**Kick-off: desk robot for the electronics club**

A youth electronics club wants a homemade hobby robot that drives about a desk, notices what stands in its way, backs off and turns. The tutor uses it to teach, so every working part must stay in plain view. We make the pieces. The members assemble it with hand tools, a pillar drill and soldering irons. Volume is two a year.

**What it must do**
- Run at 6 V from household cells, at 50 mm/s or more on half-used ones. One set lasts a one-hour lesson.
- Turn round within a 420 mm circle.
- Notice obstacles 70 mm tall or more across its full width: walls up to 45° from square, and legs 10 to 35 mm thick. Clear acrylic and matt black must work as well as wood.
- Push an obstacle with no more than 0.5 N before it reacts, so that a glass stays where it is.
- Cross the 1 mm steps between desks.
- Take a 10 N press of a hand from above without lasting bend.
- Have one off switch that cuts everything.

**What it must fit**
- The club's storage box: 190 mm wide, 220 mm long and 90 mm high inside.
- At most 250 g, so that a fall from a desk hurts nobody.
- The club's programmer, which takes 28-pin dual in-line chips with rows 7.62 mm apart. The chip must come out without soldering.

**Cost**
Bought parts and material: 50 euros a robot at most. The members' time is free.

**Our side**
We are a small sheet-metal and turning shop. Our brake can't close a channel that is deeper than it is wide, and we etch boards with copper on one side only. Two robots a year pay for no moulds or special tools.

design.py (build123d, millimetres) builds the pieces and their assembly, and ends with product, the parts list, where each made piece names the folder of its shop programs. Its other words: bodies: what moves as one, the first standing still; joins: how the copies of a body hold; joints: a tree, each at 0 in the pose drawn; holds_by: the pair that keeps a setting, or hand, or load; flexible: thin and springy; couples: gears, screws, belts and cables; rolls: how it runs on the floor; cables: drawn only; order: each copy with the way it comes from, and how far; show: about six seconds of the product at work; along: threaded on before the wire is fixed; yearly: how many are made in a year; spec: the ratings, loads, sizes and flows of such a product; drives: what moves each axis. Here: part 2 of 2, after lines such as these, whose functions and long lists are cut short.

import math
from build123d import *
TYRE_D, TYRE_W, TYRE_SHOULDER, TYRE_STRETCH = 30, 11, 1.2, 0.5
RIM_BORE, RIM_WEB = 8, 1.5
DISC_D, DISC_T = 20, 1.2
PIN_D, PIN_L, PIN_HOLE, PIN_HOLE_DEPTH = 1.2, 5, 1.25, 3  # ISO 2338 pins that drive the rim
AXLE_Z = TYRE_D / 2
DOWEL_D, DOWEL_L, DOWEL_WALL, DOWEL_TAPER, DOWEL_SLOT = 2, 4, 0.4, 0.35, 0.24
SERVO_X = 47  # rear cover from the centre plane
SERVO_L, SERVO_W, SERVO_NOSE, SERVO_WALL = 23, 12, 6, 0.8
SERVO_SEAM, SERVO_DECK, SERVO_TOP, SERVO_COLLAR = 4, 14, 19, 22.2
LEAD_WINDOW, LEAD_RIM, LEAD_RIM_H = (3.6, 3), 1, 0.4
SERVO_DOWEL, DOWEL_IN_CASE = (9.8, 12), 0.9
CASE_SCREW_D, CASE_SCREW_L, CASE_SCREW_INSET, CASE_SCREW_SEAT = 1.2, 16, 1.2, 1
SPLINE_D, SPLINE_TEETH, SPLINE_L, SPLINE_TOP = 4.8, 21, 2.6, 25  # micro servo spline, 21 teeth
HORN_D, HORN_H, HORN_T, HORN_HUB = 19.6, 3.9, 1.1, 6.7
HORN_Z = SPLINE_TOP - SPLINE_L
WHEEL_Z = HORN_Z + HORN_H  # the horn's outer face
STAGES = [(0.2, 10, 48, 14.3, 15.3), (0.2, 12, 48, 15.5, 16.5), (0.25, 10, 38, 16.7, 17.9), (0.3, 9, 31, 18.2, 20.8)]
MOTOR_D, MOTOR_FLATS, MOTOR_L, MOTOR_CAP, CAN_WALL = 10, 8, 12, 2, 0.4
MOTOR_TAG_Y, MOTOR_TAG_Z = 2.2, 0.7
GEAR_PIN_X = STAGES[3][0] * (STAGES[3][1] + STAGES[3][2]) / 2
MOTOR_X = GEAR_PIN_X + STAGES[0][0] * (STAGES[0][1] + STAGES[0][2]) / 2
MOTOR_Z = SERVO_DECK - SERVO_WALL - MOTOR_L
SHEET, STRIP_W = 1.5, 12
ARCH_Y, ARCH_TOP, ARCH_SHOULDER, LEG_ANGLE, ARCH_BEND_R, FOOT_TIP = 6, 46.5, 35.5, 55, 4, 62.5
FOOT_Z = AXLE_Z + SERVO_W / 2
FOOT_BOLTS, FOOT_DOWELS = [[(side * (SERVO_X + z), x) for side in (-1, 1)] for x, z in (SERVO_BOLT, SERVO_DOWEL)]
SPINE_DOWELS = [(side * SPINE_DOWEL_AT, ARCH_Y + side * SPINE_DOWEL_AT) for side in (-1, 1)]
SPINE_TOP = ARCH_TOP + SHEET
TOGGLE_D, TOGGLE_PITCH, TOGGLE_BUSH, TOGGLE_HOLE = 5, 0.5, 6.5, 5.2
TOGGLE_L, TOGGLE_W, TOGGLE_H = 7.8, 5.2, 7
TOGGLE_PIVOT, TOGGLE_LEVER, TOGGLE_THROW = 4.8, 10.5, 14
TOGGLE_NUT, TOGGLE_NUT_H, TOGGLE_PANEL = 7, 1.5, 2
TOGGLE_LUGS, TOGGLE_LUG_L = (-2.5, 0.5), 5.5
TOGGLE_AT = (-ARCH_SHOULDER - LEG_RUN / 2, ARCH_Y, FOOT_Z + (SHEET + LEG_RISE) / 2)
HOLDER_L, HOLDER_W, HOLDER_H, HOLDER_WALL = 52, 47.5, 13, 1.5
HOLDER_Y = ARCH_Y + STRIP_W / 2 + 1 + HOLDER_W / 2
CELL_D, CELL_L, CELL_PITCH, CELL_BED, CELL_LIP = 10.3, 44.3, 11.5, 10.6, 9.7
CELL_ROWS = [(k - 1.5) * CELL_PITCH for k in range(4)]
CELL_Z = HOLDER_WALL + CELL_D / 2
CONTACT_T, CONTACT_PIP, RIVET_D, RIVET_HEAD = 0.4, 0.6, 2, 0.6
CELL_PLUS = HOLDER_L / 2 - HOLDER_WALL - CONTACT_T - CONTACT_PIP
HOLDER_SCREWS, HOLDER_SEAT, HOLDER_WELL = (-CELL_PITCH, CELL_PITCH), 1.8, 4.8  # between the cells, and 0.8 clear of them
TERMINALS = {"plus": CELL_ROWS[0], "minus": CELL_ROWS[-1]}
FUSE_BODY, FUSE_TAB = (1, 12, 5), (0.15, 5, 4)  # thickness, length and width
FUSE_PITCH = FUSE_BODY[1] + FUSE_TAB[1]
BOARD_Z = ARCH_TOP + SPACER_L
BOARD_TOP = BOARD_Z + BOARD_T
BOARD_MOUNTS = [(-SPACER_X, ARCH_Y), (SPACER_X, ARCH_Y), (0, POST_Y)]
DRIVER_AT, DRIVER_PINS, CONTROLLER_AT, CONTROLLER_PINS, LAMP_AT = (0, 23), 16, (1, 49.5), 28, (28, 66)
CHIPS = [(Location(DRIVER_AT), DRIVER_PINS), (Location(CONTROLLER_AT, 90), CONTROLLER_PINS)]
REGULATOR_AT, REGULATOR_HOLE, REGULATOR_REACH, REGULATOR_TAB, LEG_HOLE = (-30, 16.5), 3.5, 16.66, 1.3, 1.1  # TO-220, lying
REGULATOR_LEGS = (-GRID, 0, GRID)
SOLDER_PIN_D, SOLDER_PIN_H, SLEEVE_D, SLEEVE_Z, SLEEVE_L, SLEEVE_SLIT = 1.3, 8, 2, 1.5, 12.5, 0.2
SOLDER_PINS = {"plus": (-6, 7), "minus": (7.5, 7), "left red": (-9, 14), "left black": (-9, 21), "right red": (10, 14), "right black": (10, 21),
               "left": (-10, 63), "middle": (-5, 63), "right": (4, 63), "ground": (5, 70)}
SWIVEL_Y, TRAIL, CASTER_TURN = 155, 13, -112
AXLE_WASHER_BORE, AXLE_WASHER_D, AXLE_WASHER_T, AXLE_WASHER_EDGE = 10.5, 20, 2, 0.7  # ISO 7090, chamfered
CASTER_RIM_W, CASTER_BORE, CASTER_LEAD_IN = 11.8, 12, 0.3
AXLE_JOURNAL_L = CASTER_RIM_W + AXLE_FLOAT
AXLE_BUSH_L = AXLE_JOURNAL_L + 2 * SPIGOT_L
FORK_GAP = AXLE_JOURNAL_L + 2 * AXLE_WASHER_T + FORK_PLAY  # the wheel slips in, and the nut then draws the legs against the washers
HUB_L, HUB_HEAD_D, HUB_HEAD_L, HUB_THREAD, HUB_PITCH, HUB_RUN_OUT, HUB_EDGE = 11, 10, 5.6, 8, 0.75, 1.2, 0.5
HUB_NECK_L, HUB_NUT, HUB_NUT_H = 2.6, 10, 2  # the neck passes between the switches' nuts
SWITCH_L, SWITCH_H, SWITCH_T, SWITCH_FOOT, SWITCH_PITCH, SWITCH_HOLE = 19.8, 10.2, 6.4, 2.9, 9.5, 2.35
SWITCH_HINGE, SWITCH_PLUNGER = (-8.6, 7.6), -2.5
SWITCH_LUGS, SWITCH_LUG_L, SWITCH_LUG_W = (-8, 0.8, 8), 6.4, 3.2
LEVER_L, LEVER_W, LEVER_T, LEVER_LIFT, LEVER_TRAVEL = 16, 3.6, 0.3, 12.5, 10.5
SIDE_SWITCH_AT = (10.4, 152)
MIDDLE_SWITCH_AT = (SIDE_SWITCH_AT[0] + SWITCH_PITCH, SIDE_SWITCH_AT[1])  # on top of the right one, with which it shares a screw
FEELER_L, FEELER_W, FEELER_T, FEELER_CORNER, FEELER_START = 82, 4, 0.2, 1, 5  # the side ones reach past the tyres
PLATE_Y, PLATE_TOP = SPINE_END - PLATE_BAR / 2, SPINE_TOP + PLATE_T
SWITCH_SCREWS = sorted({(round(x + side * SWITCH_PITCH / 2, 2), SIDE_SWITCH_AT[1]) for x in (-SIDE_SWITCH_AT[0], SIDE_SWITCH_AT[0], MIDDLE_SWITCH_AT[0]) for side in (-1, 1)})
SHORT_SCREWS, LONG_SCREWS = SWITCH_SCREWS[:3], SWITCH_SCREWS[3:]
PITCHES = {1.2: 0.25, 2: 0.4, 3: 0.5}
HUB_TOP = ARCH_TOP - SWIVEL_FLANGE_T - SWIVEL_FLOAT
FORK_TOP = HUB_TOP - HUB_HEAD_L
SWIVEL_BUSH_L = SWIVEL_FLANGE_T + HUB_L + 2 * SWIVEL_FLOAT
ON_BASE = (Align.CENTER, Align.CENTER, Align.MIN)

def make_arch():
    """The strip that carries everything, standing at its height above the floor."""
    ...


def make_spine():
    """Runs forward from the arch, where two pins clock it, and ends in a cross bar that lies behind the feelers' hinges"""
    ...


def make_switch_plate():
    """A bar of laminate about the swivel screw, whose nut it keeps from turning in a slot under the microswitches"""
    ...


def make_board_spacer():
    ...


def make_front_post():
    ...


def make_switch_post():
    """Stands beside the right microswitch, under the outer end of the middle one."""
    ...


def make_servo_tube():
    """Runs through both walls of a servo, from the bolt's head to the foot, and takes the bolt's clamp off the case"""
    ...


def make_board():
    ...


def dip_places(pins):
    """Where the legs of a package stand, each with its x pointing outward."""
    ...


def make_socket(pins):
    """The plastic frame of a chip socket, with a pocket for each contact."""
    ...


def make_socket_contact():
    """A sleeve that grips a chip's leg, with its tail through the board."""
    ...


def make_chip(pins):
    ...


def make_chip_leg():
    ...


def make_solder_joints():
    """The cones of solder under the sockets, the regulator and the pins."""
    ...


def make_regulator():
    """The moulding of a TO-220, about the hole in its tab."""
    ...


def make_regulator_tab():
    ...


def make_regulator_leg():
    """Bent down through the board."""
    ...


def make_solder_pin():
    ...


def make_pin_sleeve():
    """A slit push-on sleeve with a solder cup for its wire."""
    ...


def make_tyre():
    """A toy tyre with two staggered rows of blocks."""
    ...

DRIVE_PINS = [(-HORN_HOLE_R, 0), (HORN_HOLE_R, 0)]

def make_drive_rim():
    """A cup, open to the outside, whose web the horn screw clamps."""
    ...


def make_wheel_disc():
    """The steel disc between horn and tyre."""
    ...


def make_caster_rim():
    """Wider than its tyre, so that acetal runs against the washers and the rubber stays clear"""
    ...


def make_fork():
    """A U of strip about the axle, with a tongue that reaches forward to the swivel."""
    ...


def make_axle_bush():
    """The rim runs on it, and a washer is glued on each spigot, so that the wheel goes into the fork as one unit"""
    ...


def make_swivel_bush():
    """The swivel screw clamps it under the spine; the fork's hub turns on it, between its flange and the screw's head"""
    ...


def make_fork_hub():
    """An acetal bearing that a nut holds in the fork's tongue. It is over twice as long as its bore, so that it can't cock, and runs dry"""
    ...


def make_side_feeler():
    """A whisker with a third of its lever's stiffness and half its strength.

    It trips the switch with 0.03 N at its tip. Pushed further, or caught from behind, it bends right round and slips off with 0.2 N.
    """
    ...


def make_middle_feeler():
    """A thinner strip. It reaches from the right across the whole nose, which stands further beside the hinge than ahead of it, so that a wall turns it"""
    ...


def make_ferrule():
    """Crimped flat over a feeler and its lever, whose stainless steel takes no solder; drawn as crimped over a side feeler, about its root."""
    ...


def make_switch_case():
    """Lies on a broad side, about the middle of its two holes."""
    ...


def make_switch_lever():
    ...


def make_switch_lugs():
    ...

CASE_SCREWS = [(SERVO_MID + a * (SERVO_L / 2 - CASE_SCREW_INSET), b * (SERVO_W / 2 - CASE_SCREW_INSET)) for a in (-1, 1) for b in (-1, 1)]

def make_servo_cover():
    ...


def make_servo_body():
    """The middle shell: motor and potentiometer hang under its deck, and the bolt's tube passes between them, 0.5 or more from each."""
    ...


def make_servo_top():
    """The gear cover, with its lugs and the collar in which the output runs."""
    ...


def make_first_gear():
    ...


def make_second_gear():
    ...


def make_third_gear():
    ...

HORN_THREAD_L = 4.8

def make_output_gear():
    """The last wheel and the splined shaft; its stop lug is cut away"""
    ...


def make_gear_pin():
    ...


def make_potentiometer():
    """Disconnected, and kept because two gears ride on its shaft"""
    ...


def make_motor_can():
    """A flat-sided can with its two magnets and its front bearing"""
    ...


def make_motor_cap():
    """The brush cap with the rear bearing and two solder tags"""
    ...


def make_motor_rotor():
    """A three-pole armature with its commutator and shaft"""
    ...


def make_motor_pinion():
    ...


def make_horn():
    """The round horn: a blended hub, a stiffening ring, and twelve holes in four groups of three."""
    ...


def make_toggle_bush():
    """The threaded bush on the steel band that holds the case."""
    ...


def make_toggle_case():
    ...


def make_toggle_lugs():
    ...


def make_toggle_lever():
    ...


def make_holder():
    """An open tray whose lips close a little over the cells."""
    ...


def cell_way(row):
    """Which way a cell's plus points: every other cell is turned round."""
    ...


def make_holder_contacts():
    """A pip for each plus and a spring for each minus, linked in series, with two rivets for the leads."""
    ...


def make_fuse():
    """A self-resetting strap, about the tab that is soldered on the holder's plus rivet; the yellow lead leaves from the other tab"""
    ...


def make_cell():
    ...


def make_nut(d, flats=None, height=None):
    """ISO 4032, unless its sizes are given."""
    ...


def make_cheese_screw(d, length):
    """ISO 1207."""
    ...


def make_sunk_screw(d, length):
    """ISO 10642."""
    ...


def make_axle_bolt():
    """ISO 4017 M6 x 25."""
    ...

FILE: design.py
def make_axle_washer():
    with BuildPart() as washer:
        Cylinder(AXLE_WASHER_D / 2, AXLE_WASHER_T, align=ON_BASE)
        chamfer(washer.edges().group_by(Axis.Z)[-1], AXLE_WASHER_EDGE)
        Hole(AXLE_WASHER_BORE / 2)
    return washer.part


def make_drive_pin():
    with BuildPart() as pin:
        Cylinder(PIN_D / 2, PIN_L, align=ON_BASE)
        chamfer(pin.edges().filter_by(GeomType.CIRCLE), PIN_D / 10)
    return pin.part


def make_spring_pin():
    """ISO 8752, as fitted."""
    with BuildPart() as pin:
        Cylinder(DOWEL_D / 2, DOWEL_L, align=ON_BASE)
        chamfer(pin.edges().filter_by(GeomType.CIRCLE), DOWEL_TAPER, DOWEL_WALL / 2)
        Hole(DOWEL_D / 2 - DOWEL_WALL)
        Box(DOWEL_SLOT, DOWEL_D, DOWEL_L, align=(Align.CENTER, Align.MIN, Align.MIN), mode=Mode.SUBTRACT)
    return pin.part


# Where the units sit
UPSIDE_DOWN = Rot(0, 180, 0)
SERVOS = [Plane((side * SERVO_X, 0, AXLE_Z), x_dir=(0, 1, 0), z_dir=(side, 0, 0)).location for side in (-1, 1)]
RIMS = [servo * Pos(0, 0, WHEEL_Z + DISC_T) for servo in SERVOS]
TOGGLE = Location(TOGGLE_AT, (0, -LEG_ANGLE, 0)) * Pos(0, 0, -TOGGLE_PANEL - SHEET / 2)
HOLDER = Pos(0, HOLDER_Y, ARCH_TOP) * UPSIDE_DOWN
FORK = Pos(0, SWIVEL_Y, AXLE_Z) * Rot(0, 0, CASTER_TURN) * Pos(0, -TRAIL, 0)
AXLE = FORK * Rot(0, 90, 0)  # z along the axle, toward its nut
SWITCH_Z = PLATE_TOP + SWITCH_T / 2
SWITCHES = [Pos(-SIDE_SWITCH_AT[0], SIDE_SWITCH_AT[1], SWITCH_Z) * UPSIDE_DOWN, Pos(*SIDE_SWITCH_AT, SWITCH_Z), Pos(*MIDDLE_SWITCH_AT, SWITCH_Z + SWITCH_T) * UPSIDE_DOWN]
FEELERS = [switch * Location(SWITCH_HINGE, LEVER_LIFT) * Pos(FEELER_START, LEVER_T / 2) * Rot(-90, 0, 0) for switch in SWITCHES]
FUSE = HOLDER * Pos(HOLDER_L / 2 + RIVET_HEAD, TERMINALS["plus"], CELL_Z)
REGULATOR = Pos(*REGULATOR_AT, BOARD_TOP)
DRIVER, CONTROLLER = [Pos(0, 0, BOARD_TOP) * place for place, _ in CHIPS]

if __name__ == "__main__":
    servo_cover, servo_body, servo_top, case_screw = make_servo_cover(), make_servo_body(), make_servo_top(), make_cheese_screw(CASE_SCREW_D, CASE_SCREW_L)
    motor_can, motor_cap, motor_rotor, motor_pinion = make_motor_can(), make_motor_cap(), make_motor_rotor(), make_motor_pinion()
    first_gear, second_gear, third_gear, output_gear = make_first_gear(), make_second_gear(), make_third_gear(), make_output_gear()
    gear_pin, potentiometer, horn = make_gear_pin(), make_potentiometer(), make_horn()
    tyre, drive_rim, wheel_disc, drive_pin = make_tyre(), make_drive_rim(), make_wheel_disc(), make_drive_pin()
    switch_case, switch_lever, switch_lugs, side_feeler = make_switch_case(), make_switch_lever(), make_switch_lugs(), make_side_feeler()
    socket_contact, chip_leg, regulator_leg = make_socket_contact(), make_chip_leg(), make_regulator_leg()
    spacer, solder_pin, pin_sleeve, cell = make_board_spacer(), make_solder_pin(), make_pin_sleeve(), make_cell()
    screw_m3x16, switch_screw, horn_screw = make_cheese_screw(3, 16), make_cheese_screw(2, 14), make_cheese_screw(2, 8)
    nut_m2, nut_m3, holder_screw = make_nut(2), make_nut(3), make_sunk_screw(2, 6)
    toggle_nut, axle_washer = make_nut(TOGGLE_D, TOGGLE_NUT, TOGGLE_NUT_H), make_axle_washer()
    spring_pin, servo_tube, ferrule, stack_screw = make_spring_pin(), make_servo_tube(), make_ferrule(), make_cheese_screw(2, 20)

    assembly = Compound(children=[
        Pos(0, ARCH_Y, 0) * make_arch(),  # Arch-1
        Pos(0, 0, ARCH_TOP) * make_spine(),  # Spine-1
        Pos(0, ARCH_Y, SPINE_TOP) * make_cheese_screw(3, 10),  # Screw M3x10-1
        Pos(0, ARCH_Y, ARCH_TOP - SHEET) * UPSIDE_DOWN * nut_m3,  # Nut M3-1
        *[Pos(x, y, ARCH_TOP - DOWEL_L / 2) * spring_pin for x, y in SPINE_DOWELS],  # Spring pin
        *[Pos(x, y, FOOT_Z - DOWEL_IN_CASE) * spring_pin for x, y in FOOT_DOWELS],  # Spring pin

        HOLDER * make_holder(),  # Holder-1
        HOLDER * make_holder_contacts(),  # Holder contacts-1
        FUSE * make_fuse(),  # Fuse-1
        *[HOLDER * Pos(0, y, HOLDER_SEAT) * holder_screw for y in HOLDER_SCREWS],  # Holder screw
        *[Pos(0, HOLDER_Y + y, SPINE_TOP) * nut_m2 for y in HOLDER_SCREWS],  # Nut M2
        *[HOLDER * Location((cell_way(k) * (CELL_PLUS - CELL_L), y, CELL_Z), (0, 90 * cell_way(k), 0)) * cell for k, y in enumerate(CELL_ROWS)],  # Cell

        TOGGLE * make_toggle_bush(),  # Toggle bush-1
        TOGGLE * make_toggle_case(),  # Toggle case-1
        TOGGLE * make_toggle_lugs(),  # Toggle lugs-1
        TOGGLE * Location((0, 0, TOGGLE_PIVOT), (0, -TOGGLE_THROW, 0)) * make_toggle_lever(),  # Toggle lever-1
        *[TOGGLE * Pos(0, 0, z) * toggle_nut for z in (TOGGLE_PANEL - TOGGLE_NUT_H, TOGGLE_PANEL + SHEET)],  # Toggle nut

        Pos(0, 0, BOARD_Z) * make_board(),  # Board-1
        *[Pos(x, y, ARCH_TOP) * spacer for x, y in BOARD_MOUNTS[:2]],  # Board spacer
        Pos(*BOARD_MOUNTS[2], SPINE_TOP) * make_front_post(),  # Front post-1
        Pos(*BOARD_MOUNTS[0], BOARD_TOP) * screw_m3x16,  # Screw M3x16-1
        Pos(*BOARD_MOUNTS[1], BOARD_TOP) * make_cheese_screw(3, 20),  # Screw M3x20-1
        Pos(*BOARD_MOUNTS[2], BOARD_TOP) * screw_m3x16,  # Screw M3x16-2
        *[Pos(x, y, z) * UPSIDE_DOWN * nut_m3 for (x, y), z in zip(BOARD_MOUNTS, (ARCH_TOP - SHEET, ARCH_TOP - SHEET, ARCH_TOP))],  # Nut M3
        DRIVER * make_socket(DRIVER_PINS),  # Driver socket-1
        *[DRIVER * place * socket_contact for place in dip_places(DRIVER_PINS)],  # Driver contact
        DRIVER * make_chip(DRIVER_PINS),  # Driver-1
        *[DRIVER * place * chip_leg for place in dip_places(DRIVER_PINS)],  # Driver leg
        CONTROLLER * make_socket(CONTROLLER_PINS),  # Controller socket-1
        *[CONTROLLER * place * socket_contact for place in dip_places(CONTROLLER_PINS)],  # Controller contact
        CONTROLLER * make_chip(CONTROLLER_PINS),  # Controller-1
        *[CONTROLLER * place * chip_leg for place in dip_places(CONTROLLER_PINS)],  # Controller leg
        Pos(0, 0, BOARD_Z) * make_solder_joints(),  # Solder joints-1
        REGULATOR * make_regulator(),  # Regulator-1
        REGULATOR * make_regulator_tab(),  # Regulator tab-1
        *[REGULATOR * Pos(0, y) * regulator_leg for y in REGULATOR_LEGS],  # Regulator leg
        Pos(*REGULATOR_AT, BOARD_Z) * UPSIDE_DOWN * make_cheese_screw(3, 8),  # Screw M3x8-1
        REGULATOR * Pos(0, 0, REGULATOR_TAB) * nut_m3,  # Nut M3-5
        *[Pos(x, y, BOARD_TOP) * solder_pin for x, y in SOLDER_PINS.values()],  # Solder pin
        *[Pos(x, y, BOARD_TOP + SLEEVE_Z) * pin_sleeve for x, y in SOLDER_PINS.values()],  # Pin sleeve

        *[servo * servo_cover for servo in SERVOS],  # Servo cover
        *[servo * servo_body for servo in SERVOS],  # Servo body
        *[servo * servo_top for servo in SERVOS],  # Servo top
        *[servo * Pos(x, y, CASE_SCREW_SEAT) * UPSIDE_DOWN * case_screw for servo in SERVOS for x, y in CASE_SCREWS],  # Case screw
        *[servo * Pos(MOTOR_X, 0, MOTOR_Z) * motor_can for servo in SERVOS],  # Motor can
        *[servo * Pos(MOTOR_X, 0, MOTOR_Z) * motor_cap for servo in SERVOS],  # Motor cap
        *[servo * Pos(MOTOR_X, 0, MOTOR_Z) * motor_rotor for servo in SERVOS],  # Motor rotor
        *[servo * Pos(MOTOR_X, 0) * motor_pinion for servo in SERVOS],  # Motor pinion
        *[servo * Pos(GEAR_PIN_X, 0) * gear_pin for servo in SERVOS],  # Gear pin
        *[servo * potentiometer for servo in SERVOS],  # Potentiometer
        *[servo * Pos(GEAR_PIN_X, 0) * first_gear for servo in SERVOS],  # First gear
        *[servo * second_gear for servo in SERVOS],  # Second gear
        *[servo * Pos(GEAR_PIN_X, 0) * third_gear for servo in SERVOS],  # Third gear
        *[servo * output_gear for servo in SERVOS],  # Output gear
        *[servo * Pos(0, 0, HORN_Z) * horn for servo in SERVOS],  # Horn
        *[Pos(x, y, FOOT_Z - SERVO_W) * servo_tube for x, y in FOOT_BOLTS],  # Servo tube
        *[Pos(x, y, FOOT_Z - SERVO_W) * UPSIDE_DOWN * screw_m3x16 for x, y in FOOT_BOLTS],  # Screw M3x16
        *[Pos(x, y, FOOT_Z + SHEET) * Rot(0, 0, 30) * nut_m3 for x, y in FOOT_BOLTS],  # Nut M3

        *[servo * Pos(0, 0, WHEEL_Z) * wheel_disc for servo in SERVOS],  # Wheel disc
        *[rim * drive_rim for rim in RIMS],  # Drive rim
        *[rim * Pos(x, y, -DISC_T - HORN_T) * drive_pin for rim in RIMS for x, y in DRIVE_PINS],  # Drive pin
        *[rim * Pos(0, 0, RIM_WEB) * horn_screw for rim in RIMS],  # Horn screw
        *[rim * tyre for rim in RIMS],  # Tyre

        Pos(0, SWIVEL_Y, SPINE_TOP) * make_switch_plate(),  # Switch plate-1
        *[switch * switch_case for switch in SWITCHES],  # Switch case
        *[switch * switch_lever for switch in SWITCHES],  # Switch lever
        *[switch * switch_lugs for switch in SWITCHES],  # Switch lugs
        Pos(*LONG_SCREWS[-1], PLATE_TOP) * make_switch_post(),  # Switch post-1
        *[Pos(x, y, PLATE_TOP + SWITCH_T) * switch_screw for x, y in SHORT_SCREWS],  # Switch screw
        *[Pos(x, y, PLATE_TOP + 2 * SWITCH_T) * stack_screw for x, y in LONG_SCREWS],  # Screw M2x20
        *[Pos(x, y, ARCH_TOP) * UPSIDE_DOWN * nut_m2 for x, y in SWITCH_SCREWS],  # Nut M2
        *[feeler * side_feeler for feeler in FEELERS[:2]],  # Side feeler
        FEELERS[2] * make_middle_feeler(),  # Middle feeler-1
        *[feeler * ferrule for feeler in FEELERS],  # Ferrule

        Pos(0, SWIVEL_Y, SPINE_TOP) * nut_m3,  # Nut M3-8
        Pos(0, SWIVEL_Y, ARCH_TOP) * UPSIDE_DOWN * make_swivel_bush(),  # Swivel bush-1
        Pos(0, SWIVEL_Y, ARCH_TOP - SWIVEL_BUSH_L) * UPSIDE_DOWN * screw_m3x16,  # Screw M3x16-5
        FORK * make_fork(),  # Fork-1
        Pos(0, SWIVEL_Y, HUB_TOP) * UPSIDE_DOWN * make_fork_hub(),  # Fork hub-1
        Pos(0, SWIVEL_Y, FORK_TOP - SHEET) * UPSIDE_DOWN * make_nut(HUB_THREAD, HUB_NUT, HUB_NUT_H),  # Hub nut-1
        *[AXLE * turn * Pos(0, 0, AXLE_JOURNAL_L / 2) * axle_washer for turn in (UPSIDE_DOWN, Location())],  # Axle washer
        AXLE * Pos(0, 0, -AXLE_BUSH_L / 2) * make_axle_bush(),  # Axle bush-1
        AXLE * Pos(0, 0, -FORK_GAP / 2 - SHEET) * UPSIDE_DOWN * make_axle_bolt(),  # Axle bolt-1
        AXLE * Pos(0, 0, FORK_GAP / 2 + SHEET) * Rot(0, 0, -15) * make_nut(6),  # Nut M6-1
        AXLE * Pos(0, 0, -CASTER_RIM_W / 2) * make_caster_rim(),  # Caster rim-1
        AXLE * Pos(0, 0, -TYRE_W / 2) * tyre,  # Tyre-3
    ])


def spot(place, *point):
    """A point of a unit, in the robot's frame."""
    return list((place * Pos(*point)).position)


def way(place, *direction):
    """A direction of a unit, in the robot's frame."""
    return list((place * Pos(*direction)).position - place.position)


def copies(name, *numbers):
    return [f"{name}-{n}" for n in numbers]


def thread(male, d, pitch, start, end, at=(0, 0)):
    return {"male": male, "d": d, "pitch": pitch, "from": [*at, start], "to": [*at, end]}


def cheese_screw(d, length):
    return {"bought": f"slotted cheese head screw ISO 1207 M{d}x{length}", "material": "mild steel", "finish": "zinc steel", "threads": [thread(True, d, PITCHES[d], 0, -length)]}


def unit(name, material, finish, grams, **more):
    return {"bought": name, "material": material, "finish": finish, "grams": grams, **more}


SERVO = "hobby servo micro 9 g, 4.8 V 0.5 A, 251 to 1, 0.12 N m; reworked by its builder into a gear motor"
MICROSWITCH = "light-action microswitch with hinged lever, 0.16 N, 19.8 x 10.2 x 6.4, 3 A, solder lugs"
TOGGLE_SWITCH = "subminiature toggle switch M5, on-off, SPST, 3 A 125 V"
BATTERY_HOLDER = "battery holder 4 x AAA, 52 x 47.5 x 13, 6 V, with countersunk fixing holes"
DRIVER_CHIP = "motor driver chip L293D, DIP-16, two bridges of 0.6 A"
CONTROLLER_CHIP = "microcontroller chip ATmega8L, DIP-28, 2.7 to 5.5 V"
LOW_DROP = "low-drop voltage regulator LF50, 5 V 0.5 A, TO-220"
PINS = range(1, len(SOLDER_PINS) + 1)
CHIP_PINS = {"Driver": range(1, DRIVER_PINS + 1), "Controller": range(1, CONTROLLER_PINS + 1)}
SIDES = [(1, "left", -1), (2, "right", 1)]
FEELER_NAMES = [("left feeler", "Side feeler-1"), ("right feeler", "Side feeler-2"), ("middle feeler", "Middle feeler-1")]
TRAIN = [("wheel", "Output gear", 0), ("third gear", "Third gear", GEAR_PIN_X), ("second gear", "Second gear", 0), ("first gear", "First gear", GEAR_PIN_X), ("rotor", "Motor pinion", MOTOR_X)]
SERVO_PARTS = ["Servo cover", "Servo body", "Servo top", "Motor can", "Motor cap", "Motor rotor", "Motor pinion", "Gear pin", "Potentiometer", "First gear", "Second gear", "Third gear", "Output gear", "Horn"]
UP, DOWN = [0, 0, 1], [0, 0, -1]

WIRE_D, SIGNAL_D = 1.3, 1  # stranded, 0.25 and 0.1 mm2

# The wires hang free between their ends. The left pair is wound once round the leg, and the right pair's slack round the arch.
ROUTES = {
    "left red": [(-49.5, -11.5, 15), (-42.5, -10.5, 15), (-40, -2, 17), (-40.5, 6, 18), (-44.5, 15, 21), (-50.5, 14.5, 24), (-52, 5.5, 27.5), (-47, -2.5, 30.5),
        (-38.5, -3.5, 30.5), (-28, -3, 29), (-23, 2.5, 31), (-24.5, 9.5, 34), (-29, 17, 40.5), (-27, 17, 47), (-21.5, 11, 49), (-16.5, -0.5, 52),
        (-11.5, -2.5, 56), (-3.5, 0.5, 62.5), (1.5, 5.5, 69.5), (4.5, 12, 75), (-1, 15.5, 78.5), (-7, 15, 77)],
    "left black": [(-48.5, -12, 13.5), (-41.5, -10, 14), (-39, -2.5, 16), (-40, 7, 19.5), (-44.5, 14, 22.5), (-50, 14, 25.5), (-52, 6.5, 28.5), (-46, -2, 32),
        (-38.5, -1.5, 30.5), (-28, -1.5, 28.5), (-24, 3, 30.5), (-26, 9, 34), (-29, 14.5, 40.5), (-27.5, 15.5, 47), (-22.5, 10.5, 50.5), (-17, 3, 52),
        (-12.5, -2, 57), (-4, 1, 64), (0, 8.5, 69.5), (0.5, 14, 75.5), (-5.5, 19, 78)],
    "minus": [(-32, 51.5, 40), (-30, 30, 42), (-29, 19.5, 47), (-23, 11.5, 52), (-17.5, 2, 54), (-12.5, -0.5, 58.5), (-9, 0, 65.5), (-4, 2, 71.5), (3, 4.5, 75)],
    "plus": [(-27, 6.5, 22.5), (-24, 8.5, 26), (-26.5, 12.5, 31.5), (-30.5, 15, 38.5), (-30, 14.5, 45), (-24, 12, 48.5), (-20.5, 2.5, 52.5), (-18, -0.5, 58.5),
        (-13.5, -1, 66.5), (-10.5, 2, 72.5)],
    "cells": [(-26, 9, 23.5), (-27, 18, 28.5), (-29, 29, 32.5)],
    "right red": [(55.5, -11.5, 17.5), (62, -10, 22.5), (63.5, 1.5, 26.5), (62.5, 10.5, 27.5), (56, 14.5, 27), (47, 15.5, 28), (42.5, 10, 32.5), (40.5, -2, 38),
        (40, -2, 44.5), (36, 3.5, 48.5), (33, 13, 47), (28, 13.5, 43), (23.5, 6, 40.5), (19.5, -1.5, 41.5), (18, -3, 50.5), (20, 4, 54.5), (24.5, 11, 54.5),
        (32, 12, 52), (38, 3.5, 51.5), (38.5, -0.5, 56.5), (34, 0, 61.5), (24, 7, 67.5), (16, 11.5, 72)],
    "right black": [(56, -12, 15.5), (60, -13, 21), (62, 3, 26.5), (60.5, 12.5, 29.5), (53.5, 14.5, 31.5), (45, 13.5, 32), (39.5, 18, 35), (37.5, 18.5, 46),
        (32, 15.5, 48), (27, 10.5, 40), (23, 5, 35), (15, -0.5, 35), (12.5, -3, 41), (14, 0, 48), (20, 8, 50.5), (25, 13, 50), (34, 14.5, 50.5),
        (41, 16.5, 56.5), (39, 18.5, 62), (29.5, 20, 67), (17, 21, 72)],
    "left": [(-7, 74, 77), (-4, 92, 76), (-5, 116, 66), (-9, 131, 56)],
    "middle": [(-3, 75, 76), (1, 95, 75), (12, 118, 69), (18, 133, 62)],
    "right": [(9, 75, 79), (14.5, 95, 78), (13, 116, 64), (11.5, 131, 55.5)],
    "ground": [(9, 81, 76), (10, 96, 74), (7, 116, 63), (4, 131, 55.5)],
    "commons": [(4.5, 143.5, 61.5), (11, 139, 65), (21, 137.5, 65), (26.5, 139, 62.5)],
}


def wire(colour, start, route, end, d=WIRE_D):
    """Start and end are lists of (point, direction); the route lies between them."""
    return {"d": d, "finish": f"{colour} plastic", "through": [["frame", *map(list, stop)] for stop in (*start, *[(p,) for p in route], *end)]}


def pin(name, *direction):
    return [((*SOLDER_PINS[name], BOARD_TOP + SLEEVE_Z + SLEEVE_L), direction or DOWN)]


def motor_tag(servo, side):
    """From a tag, through the bay where the servo's board was, and out by the window in the case."""
    tag = spot(servo, MOTOR_X - MOTOR_FLATS / 2 - 1.5, side * MOTOR_TAG_Y, MOTOR_Z + MOTOR_TAG_Z)
    window = spot(servo, -SERVO_NOSE, side * 0.8, SERVO_SEAM + LEAD_WINDOW[1] / 2)
    return [(tag, way(servo, -3, 0, 1)), (window, way(servo, -1, 0, 0))]


def lug_end(n, lug):
    return [(spot(SWITCHES[n], SWITCH_LUGS[lug], -SWITCH_FOOT - SWITCH_LUG_L, 0), (0, 1, 0))]


def lug_edge(n, lug, direction):
    return [(spot(Pos(0, 0, SWITCH_LUG_W / 2) * SWITCHES[n], SWITCH_LUGS[lug], -SWITCH_FOOT - SWITCH_LUG_L / 2, 0), direction)]


def toggle_lug(n):
    return [(spot(TOGGLE, TOGGLE_LUGS[n], 0, -TOGGLE_H - TOGGLE_LUG_L), way(TOGGLE, 0, 0, -1))]


def terminal(name, *direction):
    return [(spot(HOLDER, HOLDER_L / 2 + RIVET_HEAD, TERMINALS[name], CELL_Z), direction)]


def fuse_tab(*direction):
    return [(spot(FUSE, FUSE_TAB[0], FUSE_PITCH, 0), direction)]


def run(to, covered, seconds, others):
    return {"move": {"roll": to, "caster wheel": round(math.degrees(2 * covered / TYRE_D)), **others}, "seconds": seconds}


COMMON, MAKE = 0, 1  # a microswitch's lugs

product = {
    "name": "Feeler robot",
    "yearly": 2,
    "pieces": {
        "Arch": {"folder": "arch", "material": "aluminium 5052-H32", "finish": "aluminium"},
        "Spine": {"folder": "spine", "material": "aluminium 6061-T6", "finish": "aluminium"},
        "Fork": {"folder": "fork", "material": "aluminium 5052-H32", "finish": "aluminium"},
        "Switch plate": {"folder": "switch_plate", "material": "phenolic laminate", "finish": "#5a3820 plastic"},
        "Board": {"folder": "board", "material": "FR4", "finish": "#c08a1c plastic"},
        "Board spacer": {"folder": "board_spacer", "material": "acetal (POM)", "finish": "black plastic"},
        "Front post": {"folder": "front_post", "material": "aluminium 6061-T6", "finish": "aluminium"},
        "Drive rim": {"folder": "drive_rim", "material": "ABS", "finish": "light grey plastic"},
        "Wheel disc": {"folder": "wheel_disc", "material": "stainless steel 304", "finish": "stainless steel"},
        "Caster rim": {"folder": "caster_rim", "material": "acetal (POM)", "finish": "light grey plastic"},
        "Axle bush": {"folder": "axle_bush", "material": "aluminium 6061-T6", "finish": "aluminium"},
        "Fork hub": {"folder": "fork_hub", "material": "acetal (POM)", "finish": "light grey plastic", "threads": [thread(True, HUB_THREAD, HUB_PITCH, HUB_L, HUB_HEAD_L + HUB_RUN_OUT)]},
        "Servo tube": {"folder": "servo_tube", "material": "brass C360", "finish": "brass"},
        "Switch post": {"folder": "switch_post", "material": "aluminium 6061-T6", "finish": "aluminium"},
        "Swivel bush": {"folder": "swivel_bush", "material": "brass C360", "finish": "brass"},
        "Side feeler": {"folder": "side_feeler", "material": "spring steel", "finish": "copper", "flexible": True},
        "Middle feeler": {"folder": "middle_feeler", "material": "spring steel", "finish": "copper", "flexible": True},
        "Tyre": unit("toy tyre 30 x 11, staggered block tread", "rubber", "black rubber", 4.3),
        "Servo cover": unit(SERVO, "ABS", "black plastic", 0.5),
        "Servo body": unit(SERVO, "ABS", "black plastic", 0.8),
        "Servo top": unit(SERVO, "ABS", "black plastic", 0.8, threads=[thread(False, CASE_SCREW_D, PITCHES[CASE_SCREW_D], SERVO_DECK, SERVO_DECK + 4, at) for at in CASE_SCREWS]),
        "Case screw": cheese_screw(CASE_SCREW_D, CASE_SCREW_L),  # the servo's own, which form their threads
        "Motor can": unit(SERVO, "mild steel", "zinc steel", 2.1),
        "Motor cap": unit(SERVO, "PA6", "black plastic", 0.2),
        "Motor rotor": unit(SERVO, "copper", "copper", 1.3),
        "Motor pinion": unit(SERVO, "brass", "brass", 0.03),
        "Gear pin": unit(SERVO, "hardened steel", "steel", 0.05),
        "Potentiometer": unit(SERVO, "PA6", "#8fd070 plastic", 0.5),
        "First gear": unit(SERVO, "PA6", "white plastic", 0.1),
        "Second gear": unit(SERVO, "PA6", "white plastic", 0.1),
        "Third gear": unit(SERVO, "PA6", "white plastic", 0.1),
        "Output gear": unit(SERVO, "PA6", "white plastic", 0.3, threads=[thread(False, 2, PITCHES[2], SPLINE_TOP, SPLINE_TOP - HORN_THREAD_L)]),
        "Horn": unit(SERVO, "PA6", "white plastic", 0.45),
        "Switch case": unit(MICROSWITCH, "PBT", "black plastic", 1.3),
        "Switch lever": unit(MICROSWITCH, "stainless steel 301", "stainless steel", 0.15),
        "Switch lugs": unit(MICROSWITCH, "brass", "silver-plated", 0.28),
        "Ferrule": unit("wire-end ferrule DIN 46228 A 4-12, uninsulated", "copper", "tinned", 0.2),
        "Toggle bush": unit(TOGGLE_SWITCH, "brass", "nickel plated", 1.1, threads=[thread(True, TOGGLE_D, TOGGLE_PITCH, 0, TOGGLE_BUSH)]),
        "Toggle case": unit(TOGGLE_SWITCH, "thermoset plastic", "#0f6f7c plastic", 0.5),
        "Toggle lugs": unit(TOGGLE_SWITCH, "brass", "tinned", 0.07),
        "Toggle lever": unit(TOGGLE_SWITCH, "brass", "chrome", 0.4),
        "Toggle nut": unit("panel nut M5x0.5, 7 across flats", "brass", "nickel plated", 0.3, threads=[thread(False, TOGGLE_D, TOGGLE_PITCH, 0, TOGGLE_NUT_H)]),
        "Holder": unit(BATTERY_HOLDER, "PP", "black plastic", 8.6),
        "Holder contacts": unit(BATTERY_HOLDER, "spring steel, nickel plated", "nickel", 1.5, flexible=True),
        "Fuse": unit("self-resetting PTC strap fuse for battery packs, holds 1.2 A, trips at 2.7 A, 15 V", "nickel", "nickel", 0.3),
        "Cell": {"bought": "CELL AAA", "finish": "#3d2f86 paint", "grams": 11.5},
        "Driver": unit(DRIVER_CHIP, "epoxy", "black plastic", 0.8),
        "Driver leg": unit(DRIVER_CHIP, "copper", "tinned", 0.012),
        "Driver socket": unit("chip socket DIP-16", "PBT", "black plastic", 0.6),
        "Driver contact": unit("chip socket DIP-16", "phosphor bronze", "tinned", 0.03),
        "Controller": unit(CONTROLLER_CHIP, "epoxy", "black plastic", 1.6),
        "Controller leg": unit(CONTROLLER_CHIP, "copper", "tinned", 0.012),
        "Controller socket": unit("chip socket DIP-28, narrow", "PBT", "black plastic", 1.1),
        "Controller contact": unit("chip socket DIP-28, narrow", "phosphor bronze", "tinned", 0.03),
        "Solder joints": unit("tin solder, laid on by hand", "tin", "tinned", 0.7),
        "Regulator": unit(LOW_DROP, "epoxy", "black plastic", 0.6),
        "Regulator tab": unit(LOW_DROP, "copper", "tinned", 1.4),
        "Regulator leg": unit(LOW_DROP, "copper", "tinned", 0.03),
        "Solder pin": unit("solder pin 1.3 mm", "brass", "silver-plated", 0.12),
        "Pin sleeve": unit("push-on sleeve terminal for a 1.3 mm solder pin", "brass", "silver-plated", 0.12),
        "Screw M3x8": cheese_screw(3, 8),
        "Screw M3x10": cheese_screw(3, 10),
        "Screw M3x16": cheese_screw(3, 16),
        "Screw M3x20": cheese_screw(3, 20),
        "Switch screw": cheese_screw(2, 14),
        "Screw M2x20": cheese_screw(2, 20),
        "Horn screw": cheese_screw(2, 8),
        "Holder screw": {"bought": "ISO10642 M2x6"},
        "Axle bolt": {"bought": "ISO4017 M6x25"},
        "Nut M2": {"bought": "ISO4032 M2"},
        "Nut M3": {"bought": "ISO4032 M3"},
        "Nut M6": {"bought": "ISO4032 M6"},
        "Hub nut": unit("thin panel nut M8x0.75, hexagon 10, 2 thick, brass", "brass", "nickel plated", 0.6, threads=[thread(False, HUB_THREAD, HUB_PITCH, 0, HUB_NUT_H)]),
        "Axle washer": unit("chamfered washer ISO 7090, 10.5 x 20 x 2, zinc steel", "mild steel", "zinc steel", 3.5),
        "Spring pin": unit("slotted spring pin ISO 8752 2 x 4, heavy duty", "spring steel", "steel", 0.06),
        "Drive pin": {"bought": "ISO2338 1.2x5"},
    },
    "bodies": {
        "frame": ["Arch-1"],
        **{f"{name} wheel": [f"{part}-{n}" for part in ("Output gear", "Horn", "Wheel disc", "Drive rim", "Horn screw", "Tyre")] + copies("Drive pin", 2 * n - 1, 2 * n) for n, name, _ in SIDES},
        **{f"{name} {body}": [f"{part}-{n}"] for n, name, _ in SIDES for body, part, _ in TRAIN[1:4]},
        **{f"{name} rotor": [f"Motor rotor-{n}", f"Motor pinion-{n}"] for n, name, _ in SIDES},
        "fork": ["Fork-1", "Axle washer-1", "Axle washer-2", "Axle bush-1", "Axle bolt-1", "Nut M6-1", "Fork hub-1", "Hub nut-1"],
        "caster wheel": ["Caster rim-1", "Tyre-3"],
        **{name: [f"Switch lever-{k + 1}", strip, f"Ferrule-{k + 1}"] for k, (name, strip) in enumerate(FEELER_NAMES)},
        "toggle": ["Toggle lever-1"],
    },
    "joins": [
        *[[f"Tyre-{n}", rim, "press"] for n, rim in ((1, "Drive rim-1"), (2, "Drive rim-2"), (3, "Caster rim-1"))],
        # The pinion is pressed on; the potentiometer clips into its pocket
        *[[f"{part}-{n}", f"{seat}-{n}", "press"] for n, _, _ in SIDES for part, seat in (("Motor pinion", "Motor rotor"), ("Potentiometer", "Servo body"))],
        *[[f"Drive pin-{k}", f"Drive rim-{(k + 1) // 2}", "glue"] for k in range(1, 5)],
        *[[f"Ferrule-{k + 1}", held, "crimp"] for k, (_, strip) in enumerate(FEELER_NAMES) for held in (strip, f"Switch lever-{k + 1}")],
        *[[dowel, "Arch-1", "press"] for dowel in copies("Spring pin", 1, 2, 3, 4)],
        *[[dowel, "Spine-1", "press"] for dowel in copies("Spring pin", 1, 2)],
        *[[washer, "Axle bush-1", "glue"] for washer in copies("Axle washer", 1, 2)],
        ["Fuse-1", "Holder contacts-1", "solder"],
        *[[cell, "Holder-1", "snap"] for cell in copies("Cell", 1, 2, 3, 4)],
        *[[f"Solder pin-{k}", "Board-1", "solder"] for k in PINS],
        *[[f"Pin sleeve-{k}", f"Solder pin-{k}", "press"] for k in PINS],  # a slit sleeve that springs, and pulls off by hand
        *[[part, "Board-1", "solder"] for part in ["Solder joints-1", *copies("Regulator leg", 1, 2, 3)]],
        *[[f"{chip} contact-{k}", "Board-1", "solder"] for chip, pins in CHIP_PINS.items() for k in pins],
        *[[f"{chip} leg-{k}", f"{chip} contact-{k}", "press"] for chip, pins in CHIP_PINS.items() for k in pins],  # spring contacts
    ],

    "joints": [
        *[{"name": f"{name} {body}", "type": "hinge", "on": "frame", "moves": f"{name} {body}", "at": spot(SERVOS[n - 1], x, 0, SERVO_TOP), "axis": [-1, 0, 0]} for n, name, _ in SIDES for body, _, x in TRAIN],
        {"name": "swivel", "type": "hinge", "on": "frame", "moves": "fork", "at": [0, SWIVEL_Y, HUB_TOP - HUB_L / 2], "axis": UP},
        {"name": "caster wheel", "type": "hinge", "on": "fork", "moves": "caster wheel", "at": spot(AXLE, 0, 0, 0), "axis": way(AXLE, 0, 0, -1)},
        # Each lever is returned, and the toggle held past centre, by a spring inside its switch
        *[{"name": name, "type": "hinge", "on": "frame", "moves": name, "at": spot(switch, *SWITCH_HINGE, 0), "axis": way(switch, 0, 0, -1), "range": [0, LEVER_TRAVEL]} for switch, (name, _) in zip(SWITCHES, FEELER_NAMES)],
        {"name": "toggle", "type": "hinge", "on": "frame", "moves": "toggle", "at": spot(TOGGLE, 0, 0, TOGGLE_PIVOT), "axis": [0, 1, 0], "range": [0, 2 * TOGGLE_THROW], "holds_by": ["Toggle lever-1", "Toggle bush-1"]},
    ],
    "couples": [{"follows": f"{name} {fast[0]}", "drive": f"{name} {slow[0]}", "ratio": -stage[2] / stage[1], "between": [f"{fast[1]}-{n}", f"{slow[1]}-{n}"]}
                for n, name, _ in SIDES for slow, fast, stage in zip(TRAIN, TRAIN[1:], STAGES[::-1])],
    # The servo's figures at 4.8 V. The bridge leaves it 4.2 V on fresh cells and 3 V on half-used ones, so it runs at 350 to 250 degrees a second
    #   and stalls at 0.08 to 0.05 N m; its tyre slips at 0.01
    "drives": [{"joint": f"{name} wheel", "by": [f"Motor can-{n}", f"Motor rotor-{n}"], "rated": 0.04, "peak": 0.12, "speed": 400, "brake": False} for n, name, _ in SIDES],
    "rolls": {"along": [0, 1, 0], "wheels": [["left wheel", "Tyre-1"], ["right wheel", "Tyre-2"]]},
    # Cells: 4 x AAA, 6 V, 0.35 A running and 1.1 A with both motors stalled. Plus goes first through the 1.2 A self-resetting fuse on the holder's
    #   rivet, then by a yellow wire to the toggle switch, which is the robot's only stop and cuts everything, and by a second one to pin J1;
    #   minus by a black wire to J2. A 4 A MOSFET behind J1 blocks the cells if the two sleeves are swapped.
    # Logic: 5 V, 0.08 A at most, from the LF50 on the board, for the ATmega8L, the lamp and the L293D's inputs. A step-up module keeps 6 V
    #   ahead of the LF50, so the rail holds when the motors pull used cells down to 3 V.
    # Left motor: 0.5 A at most, L293D outputs 1 and 2 (0.6 A, with clamp diodes), red and black wires on pins J3 and J4.
    # Right motor: the same on outputs 3 and 4, pins J5 and J6. There is no brake and no encoder.
    # Feelers: left, middle and right pull PC3, PC1 and PC0 to ground, by green wires on pins J7 to J9; their commons are linked to J10.
    "cables": [
        wire("yellow", toggle_lug(1), ROUTES["cells"], fuse_tab(2, 2, 3)),
        wire("yellow", toggle_lug(0), ROUTES["plus"], pin("plus", 1, 2, -1)),
        wire("black", terminal("minus", -1, 0, 0), ROUTES["minus"], pin("minus", 1, 1, -2)),
        wire("red", motor_tag(SERVOS[0], -1), ROUTES["left red"], pin("left red")),
        wire("black", motor_tag(SERVOS[0], 1), ROUTES["left black"], pin("left black")),
        wire("red", motor_tag(SERVOS[1], 1), ROUTES["right red"], pin("right red", -2, 1, -1)),
        wire("black", motor_tag(SERVOS[1], -1), ROUTES["right black"], pin("right black", -2, 0, -1)),
        *[wire("green", pin(name, 0, 1, 2), ROUTES[name], lug_end(n, MAKE), SIGNAL_D) for n, name in enumerate(("left", "right", "middle"))],
        wire("green", pin("ground", 1, 1, 2), ROUTES["ground"], lug_end(1, COMMON), SIGNAL_D),
        wire("green", lug_edge(1, COMMON, (-1, 0, 0)), [], lug_edge(0, COMMON, (-1, 0, 0)), SIGNAL_D),
        wire("green", lug_edge(1, COMMON, UP), ROUTES["commons"], lug_end(2, COMMON), SIGNAL_D),
    ],
    # Plain nuts, the swivel screw and the horn screws are locked with a drop of lacquer
    "order": [
        {"put": ["Arch-1"]},
        {"put": copies("Spring pin", 1, 2, 3, 4), "from": UP, "travel": 10},
        {"put": ["Spine-1"], "from": UP, "travel": 10},
        {"put": ["Screw M3x10-1"], "from": UP, "travel": 15},
        {"put": ["Nut M3-1"], "from": DOWN, "travel": 10},
        {"group": "holder", "steps": [{"put": ["Holder-1", "Holder contacts-1"]}, {"put": ["Fuse-1"], "from": way(HOLDER, 1, 0, 0), "travel": 10}]},
        {"put": ["@holder"], "from": DOWN, "travel": 30},
        {"put": copies("Holder screw", 1, 2), "from": DOWN, "travel": 25},
        {"put": copies("Nut M2", 1, 2), "from": UP, "travel": 10},
        {"group": "toggle switch", "steps": [
            {"put": ["Toggle bush-1", "Toggle case-1", "Toggle lugs-1", "Toggle lever-1"]},
            {"put": ["Toggle nut-1"], "path": [way(TOGGLE, 0, 0, TOGGLE_BUSH), way(TOGGLE, -3, 0, 12)]}]},
        {"put": ["@toggle switch"], "path": [way(TOGGLE, 0, 0, -5), way(TOGGLE, 3, 0, -12)]},
        {"put": ["Toggle nut-2"], "path": [way(TOGGLE, 0, 0, 3.5), way(TOGGLE, -3, 0, 12)]},
        {"put": ["Switch plate-1"], "from": UP, "travel": 10},
        {"put": ["Nut M3-8"], "from": UP, "travel": 10},
        {"put": ["Switch post-1"], "from": UP, "travel": 10},
        *[step for k, (name, strip) in enumerate(FEELER_NAMES) for step in (
            {"group": f"{name} strip", "steps": [{"put": [strip]}, {"put": [f"Ferrule-{k + 1}"], "from": way(FEELERS[k], -1, 0, 0), "travel": 20}]},
            {"group": name, "steps": [{"put": [f"Switch {part}-{k + 1}" for part in ("case", "lever", "lugs")]}, {"put": [f"@{name} strip"], "from": way(FEELERS[k], 1, 0, 0), "travel": 20}]},
            {"put": [f"@{name}"], "from": UP, "travel": 15})],
        {"put": [*copies("Switch screw", 1, 2, 3), *copies("Screw M2x20", 1, 2)], "from": UP, "travel": 25},
        {"put": copies("Nut M2", *range(3, 8)), "from": DOWN, "travel": 25},
        {"group": "board", "steps": [
            {"put": ["Board-1"]},
            {"put": ["Regulator-1", "Regulator tab-1", *copies("Regulator leg", 1, 2, 3)], "from": UP, "travel": 15},
            {"put": ["Screw M3x8-1"], "from": DOWN, "travel": 15},
            {"put": ["Nut M3-5"], "from": UP, "travel": 10},
            {"put": copies("Solder pin", *PINS), "from": UP, "travel": 15},
            *[{"put": [f"{chip} socket-1", *copies(f"{chip} contact", *pins)], "from": UP, "travel": 15} for chip, pins in CHIP_PINS.items()],
            {"put": ["Solder joints-1"], "from": DOWN, "travel": 5},  # melted on, joint by joint
            *[{"put": [f"{chip}-1", *copies(f"{chip} leg", *pins)], "from": UP, "travel": 15} for chip, pins in CHIP_PINS.items()]]},
        {"put": ["Board spacer-1", "Board spacer-2", "Front post-1"], "from": UP, "travel": 15},
        {"put": ["@board"], "from": UP, "travel": 20},
        {"put": ["Screw M3x16-1", "Screw M3x20-1", "Screw M3x16-2"], "from": UP, "travel": 30},
        {"put": copies("Nut M3", 2, 3, 4), "from": DOWN, "travel": 12},
        *[step for n, name, side in SIDES for step in (
            {"group": f"{name} servo", "steps": [
                {"put": [f"{part}-{n}" for part in SERVO_PARTS]},  # reworked beforehand
                {"put": copies("Case screw", *range(4 * n - 3, 4 * n + 1)), "from": [-side, 0, 0], "travel": 20}]},
            {"put": [f"@{name} servo"], "from": DOWN, "travel": 25},
            {"group": f"{name} bolt", "steps": [{"put": [f"Screw M3x16-{n + 2}"]}, {"put": [f"Servo tube-{n}"], "from": UP, "travel": 20}]},
            {"put": [f"@{name} bolt"], "from": DOWN, "travel": 20},
            {"put": [f"Nut M3-{n + 5}"], "from": UP, "travel": 10},
            {"group": f"{name} wheel", "steps": [
                {"put": [f"Drive rim-{n}"]},
                {"put": [f"Tyre-{n}"], "from": [side, 0, 0], "travel": 15},
                {"put": copies("Drive pin", 2 * n - 1, 2 * n), "from": [-side, 0, 0], "travel": 10},
                {"put": [f"Wheel disc-{n}"], "from": [-side, 0, 0], "travel": 10}]},
            {"put": [f"@{name} wheel"], "from": [side, 0, 0], "travel": 15},
            {"put": [f"Horn screw-{n}"], "from": [side, 0, 0], "travel": 25})],
        {"group": "fork", "steps": [
            {"put": ["Fork-1"]},
            {"put": ["Fork hub-1"], "from": UP, "travel": 15},
            {"put": ["Hub nut-1"], "from": DOWN, "travel": 35},
            {"put": ["Swivel bush-1"], "from": UP, "travel": 15}]},
        {"put": ["@fork"], "from": DOWN, "travel": 45},
        {"put": ["Screw M3x16-5"], "from": DOWN, "travel": 45},
        {"group": "third wheel", "steps": [
            {"put": ["Caster rim-1"]},
            {"put": ["Tyre-3"], "from": way(AXLE, 0, 0, 1), "travel": 15},
            {"put": ["Axle bush-1"], "from": way(AXLE, 0, 0, 1), "travel": 20},
            {"put": ["Axle washer-1"], "from": way(AXLE, 0, 0, -1), "travel": 10},
            {"put": ["Axle washer-2"], "from": way(AXLE, 0, 0, 1), "travel": 10}]},
        {"put": ["@third wheel"], "from": DOWN, "travel": 35},
        {"put": ["Axle bolt-1"], "from": way(AXLE, 0, 0, -1), "travel": 30},
        {"put": ["Nut M6-1"], "from": way(AXLE, 0, 0, 1), "travel": 12},
        {"put": copies("Pin sleeve", *PINS), "from": UP, "travel": 12},
        {"put": copies("Cell", 1, 2, 3, 4), "from": DOWN, "travel": 20},
    ],
    "show": [
        {"move": {"toggle": 2 * TOGGLE_THROW}, "seconds": 0.4},
        {"light": True, "seconds": 0.2},
        run(30, 20, 0.5, {"swivel": -CASTER_TURN}),
        run(130, 120, 1.2, {}),
        run(133, 123, 0.2, {"middle feeler": LEVER_TRAVEL}),
        run(128, 118, 0.2, {"middle feeler": 0}),
        run(80, 135, 0.7, {"swivel": 180 - CASTER_TURN}),
        run(30, 185, 0.6, {}),
        run(80, 205, 0.7, {"swivel": 360 - CASTER_TURN}),
        run(130, 255, 0.7, {}),
        run(140, 265, 0.3, {"left feeler": LEVER_TRAVEL, "right feeler": LEVER_TRAVEL}),
        run(120, 245, 0.4, {"left feeler": 0, "right feeler": 0}),
    ],
    "spec": {"grams": 215, "volts": 6},
}
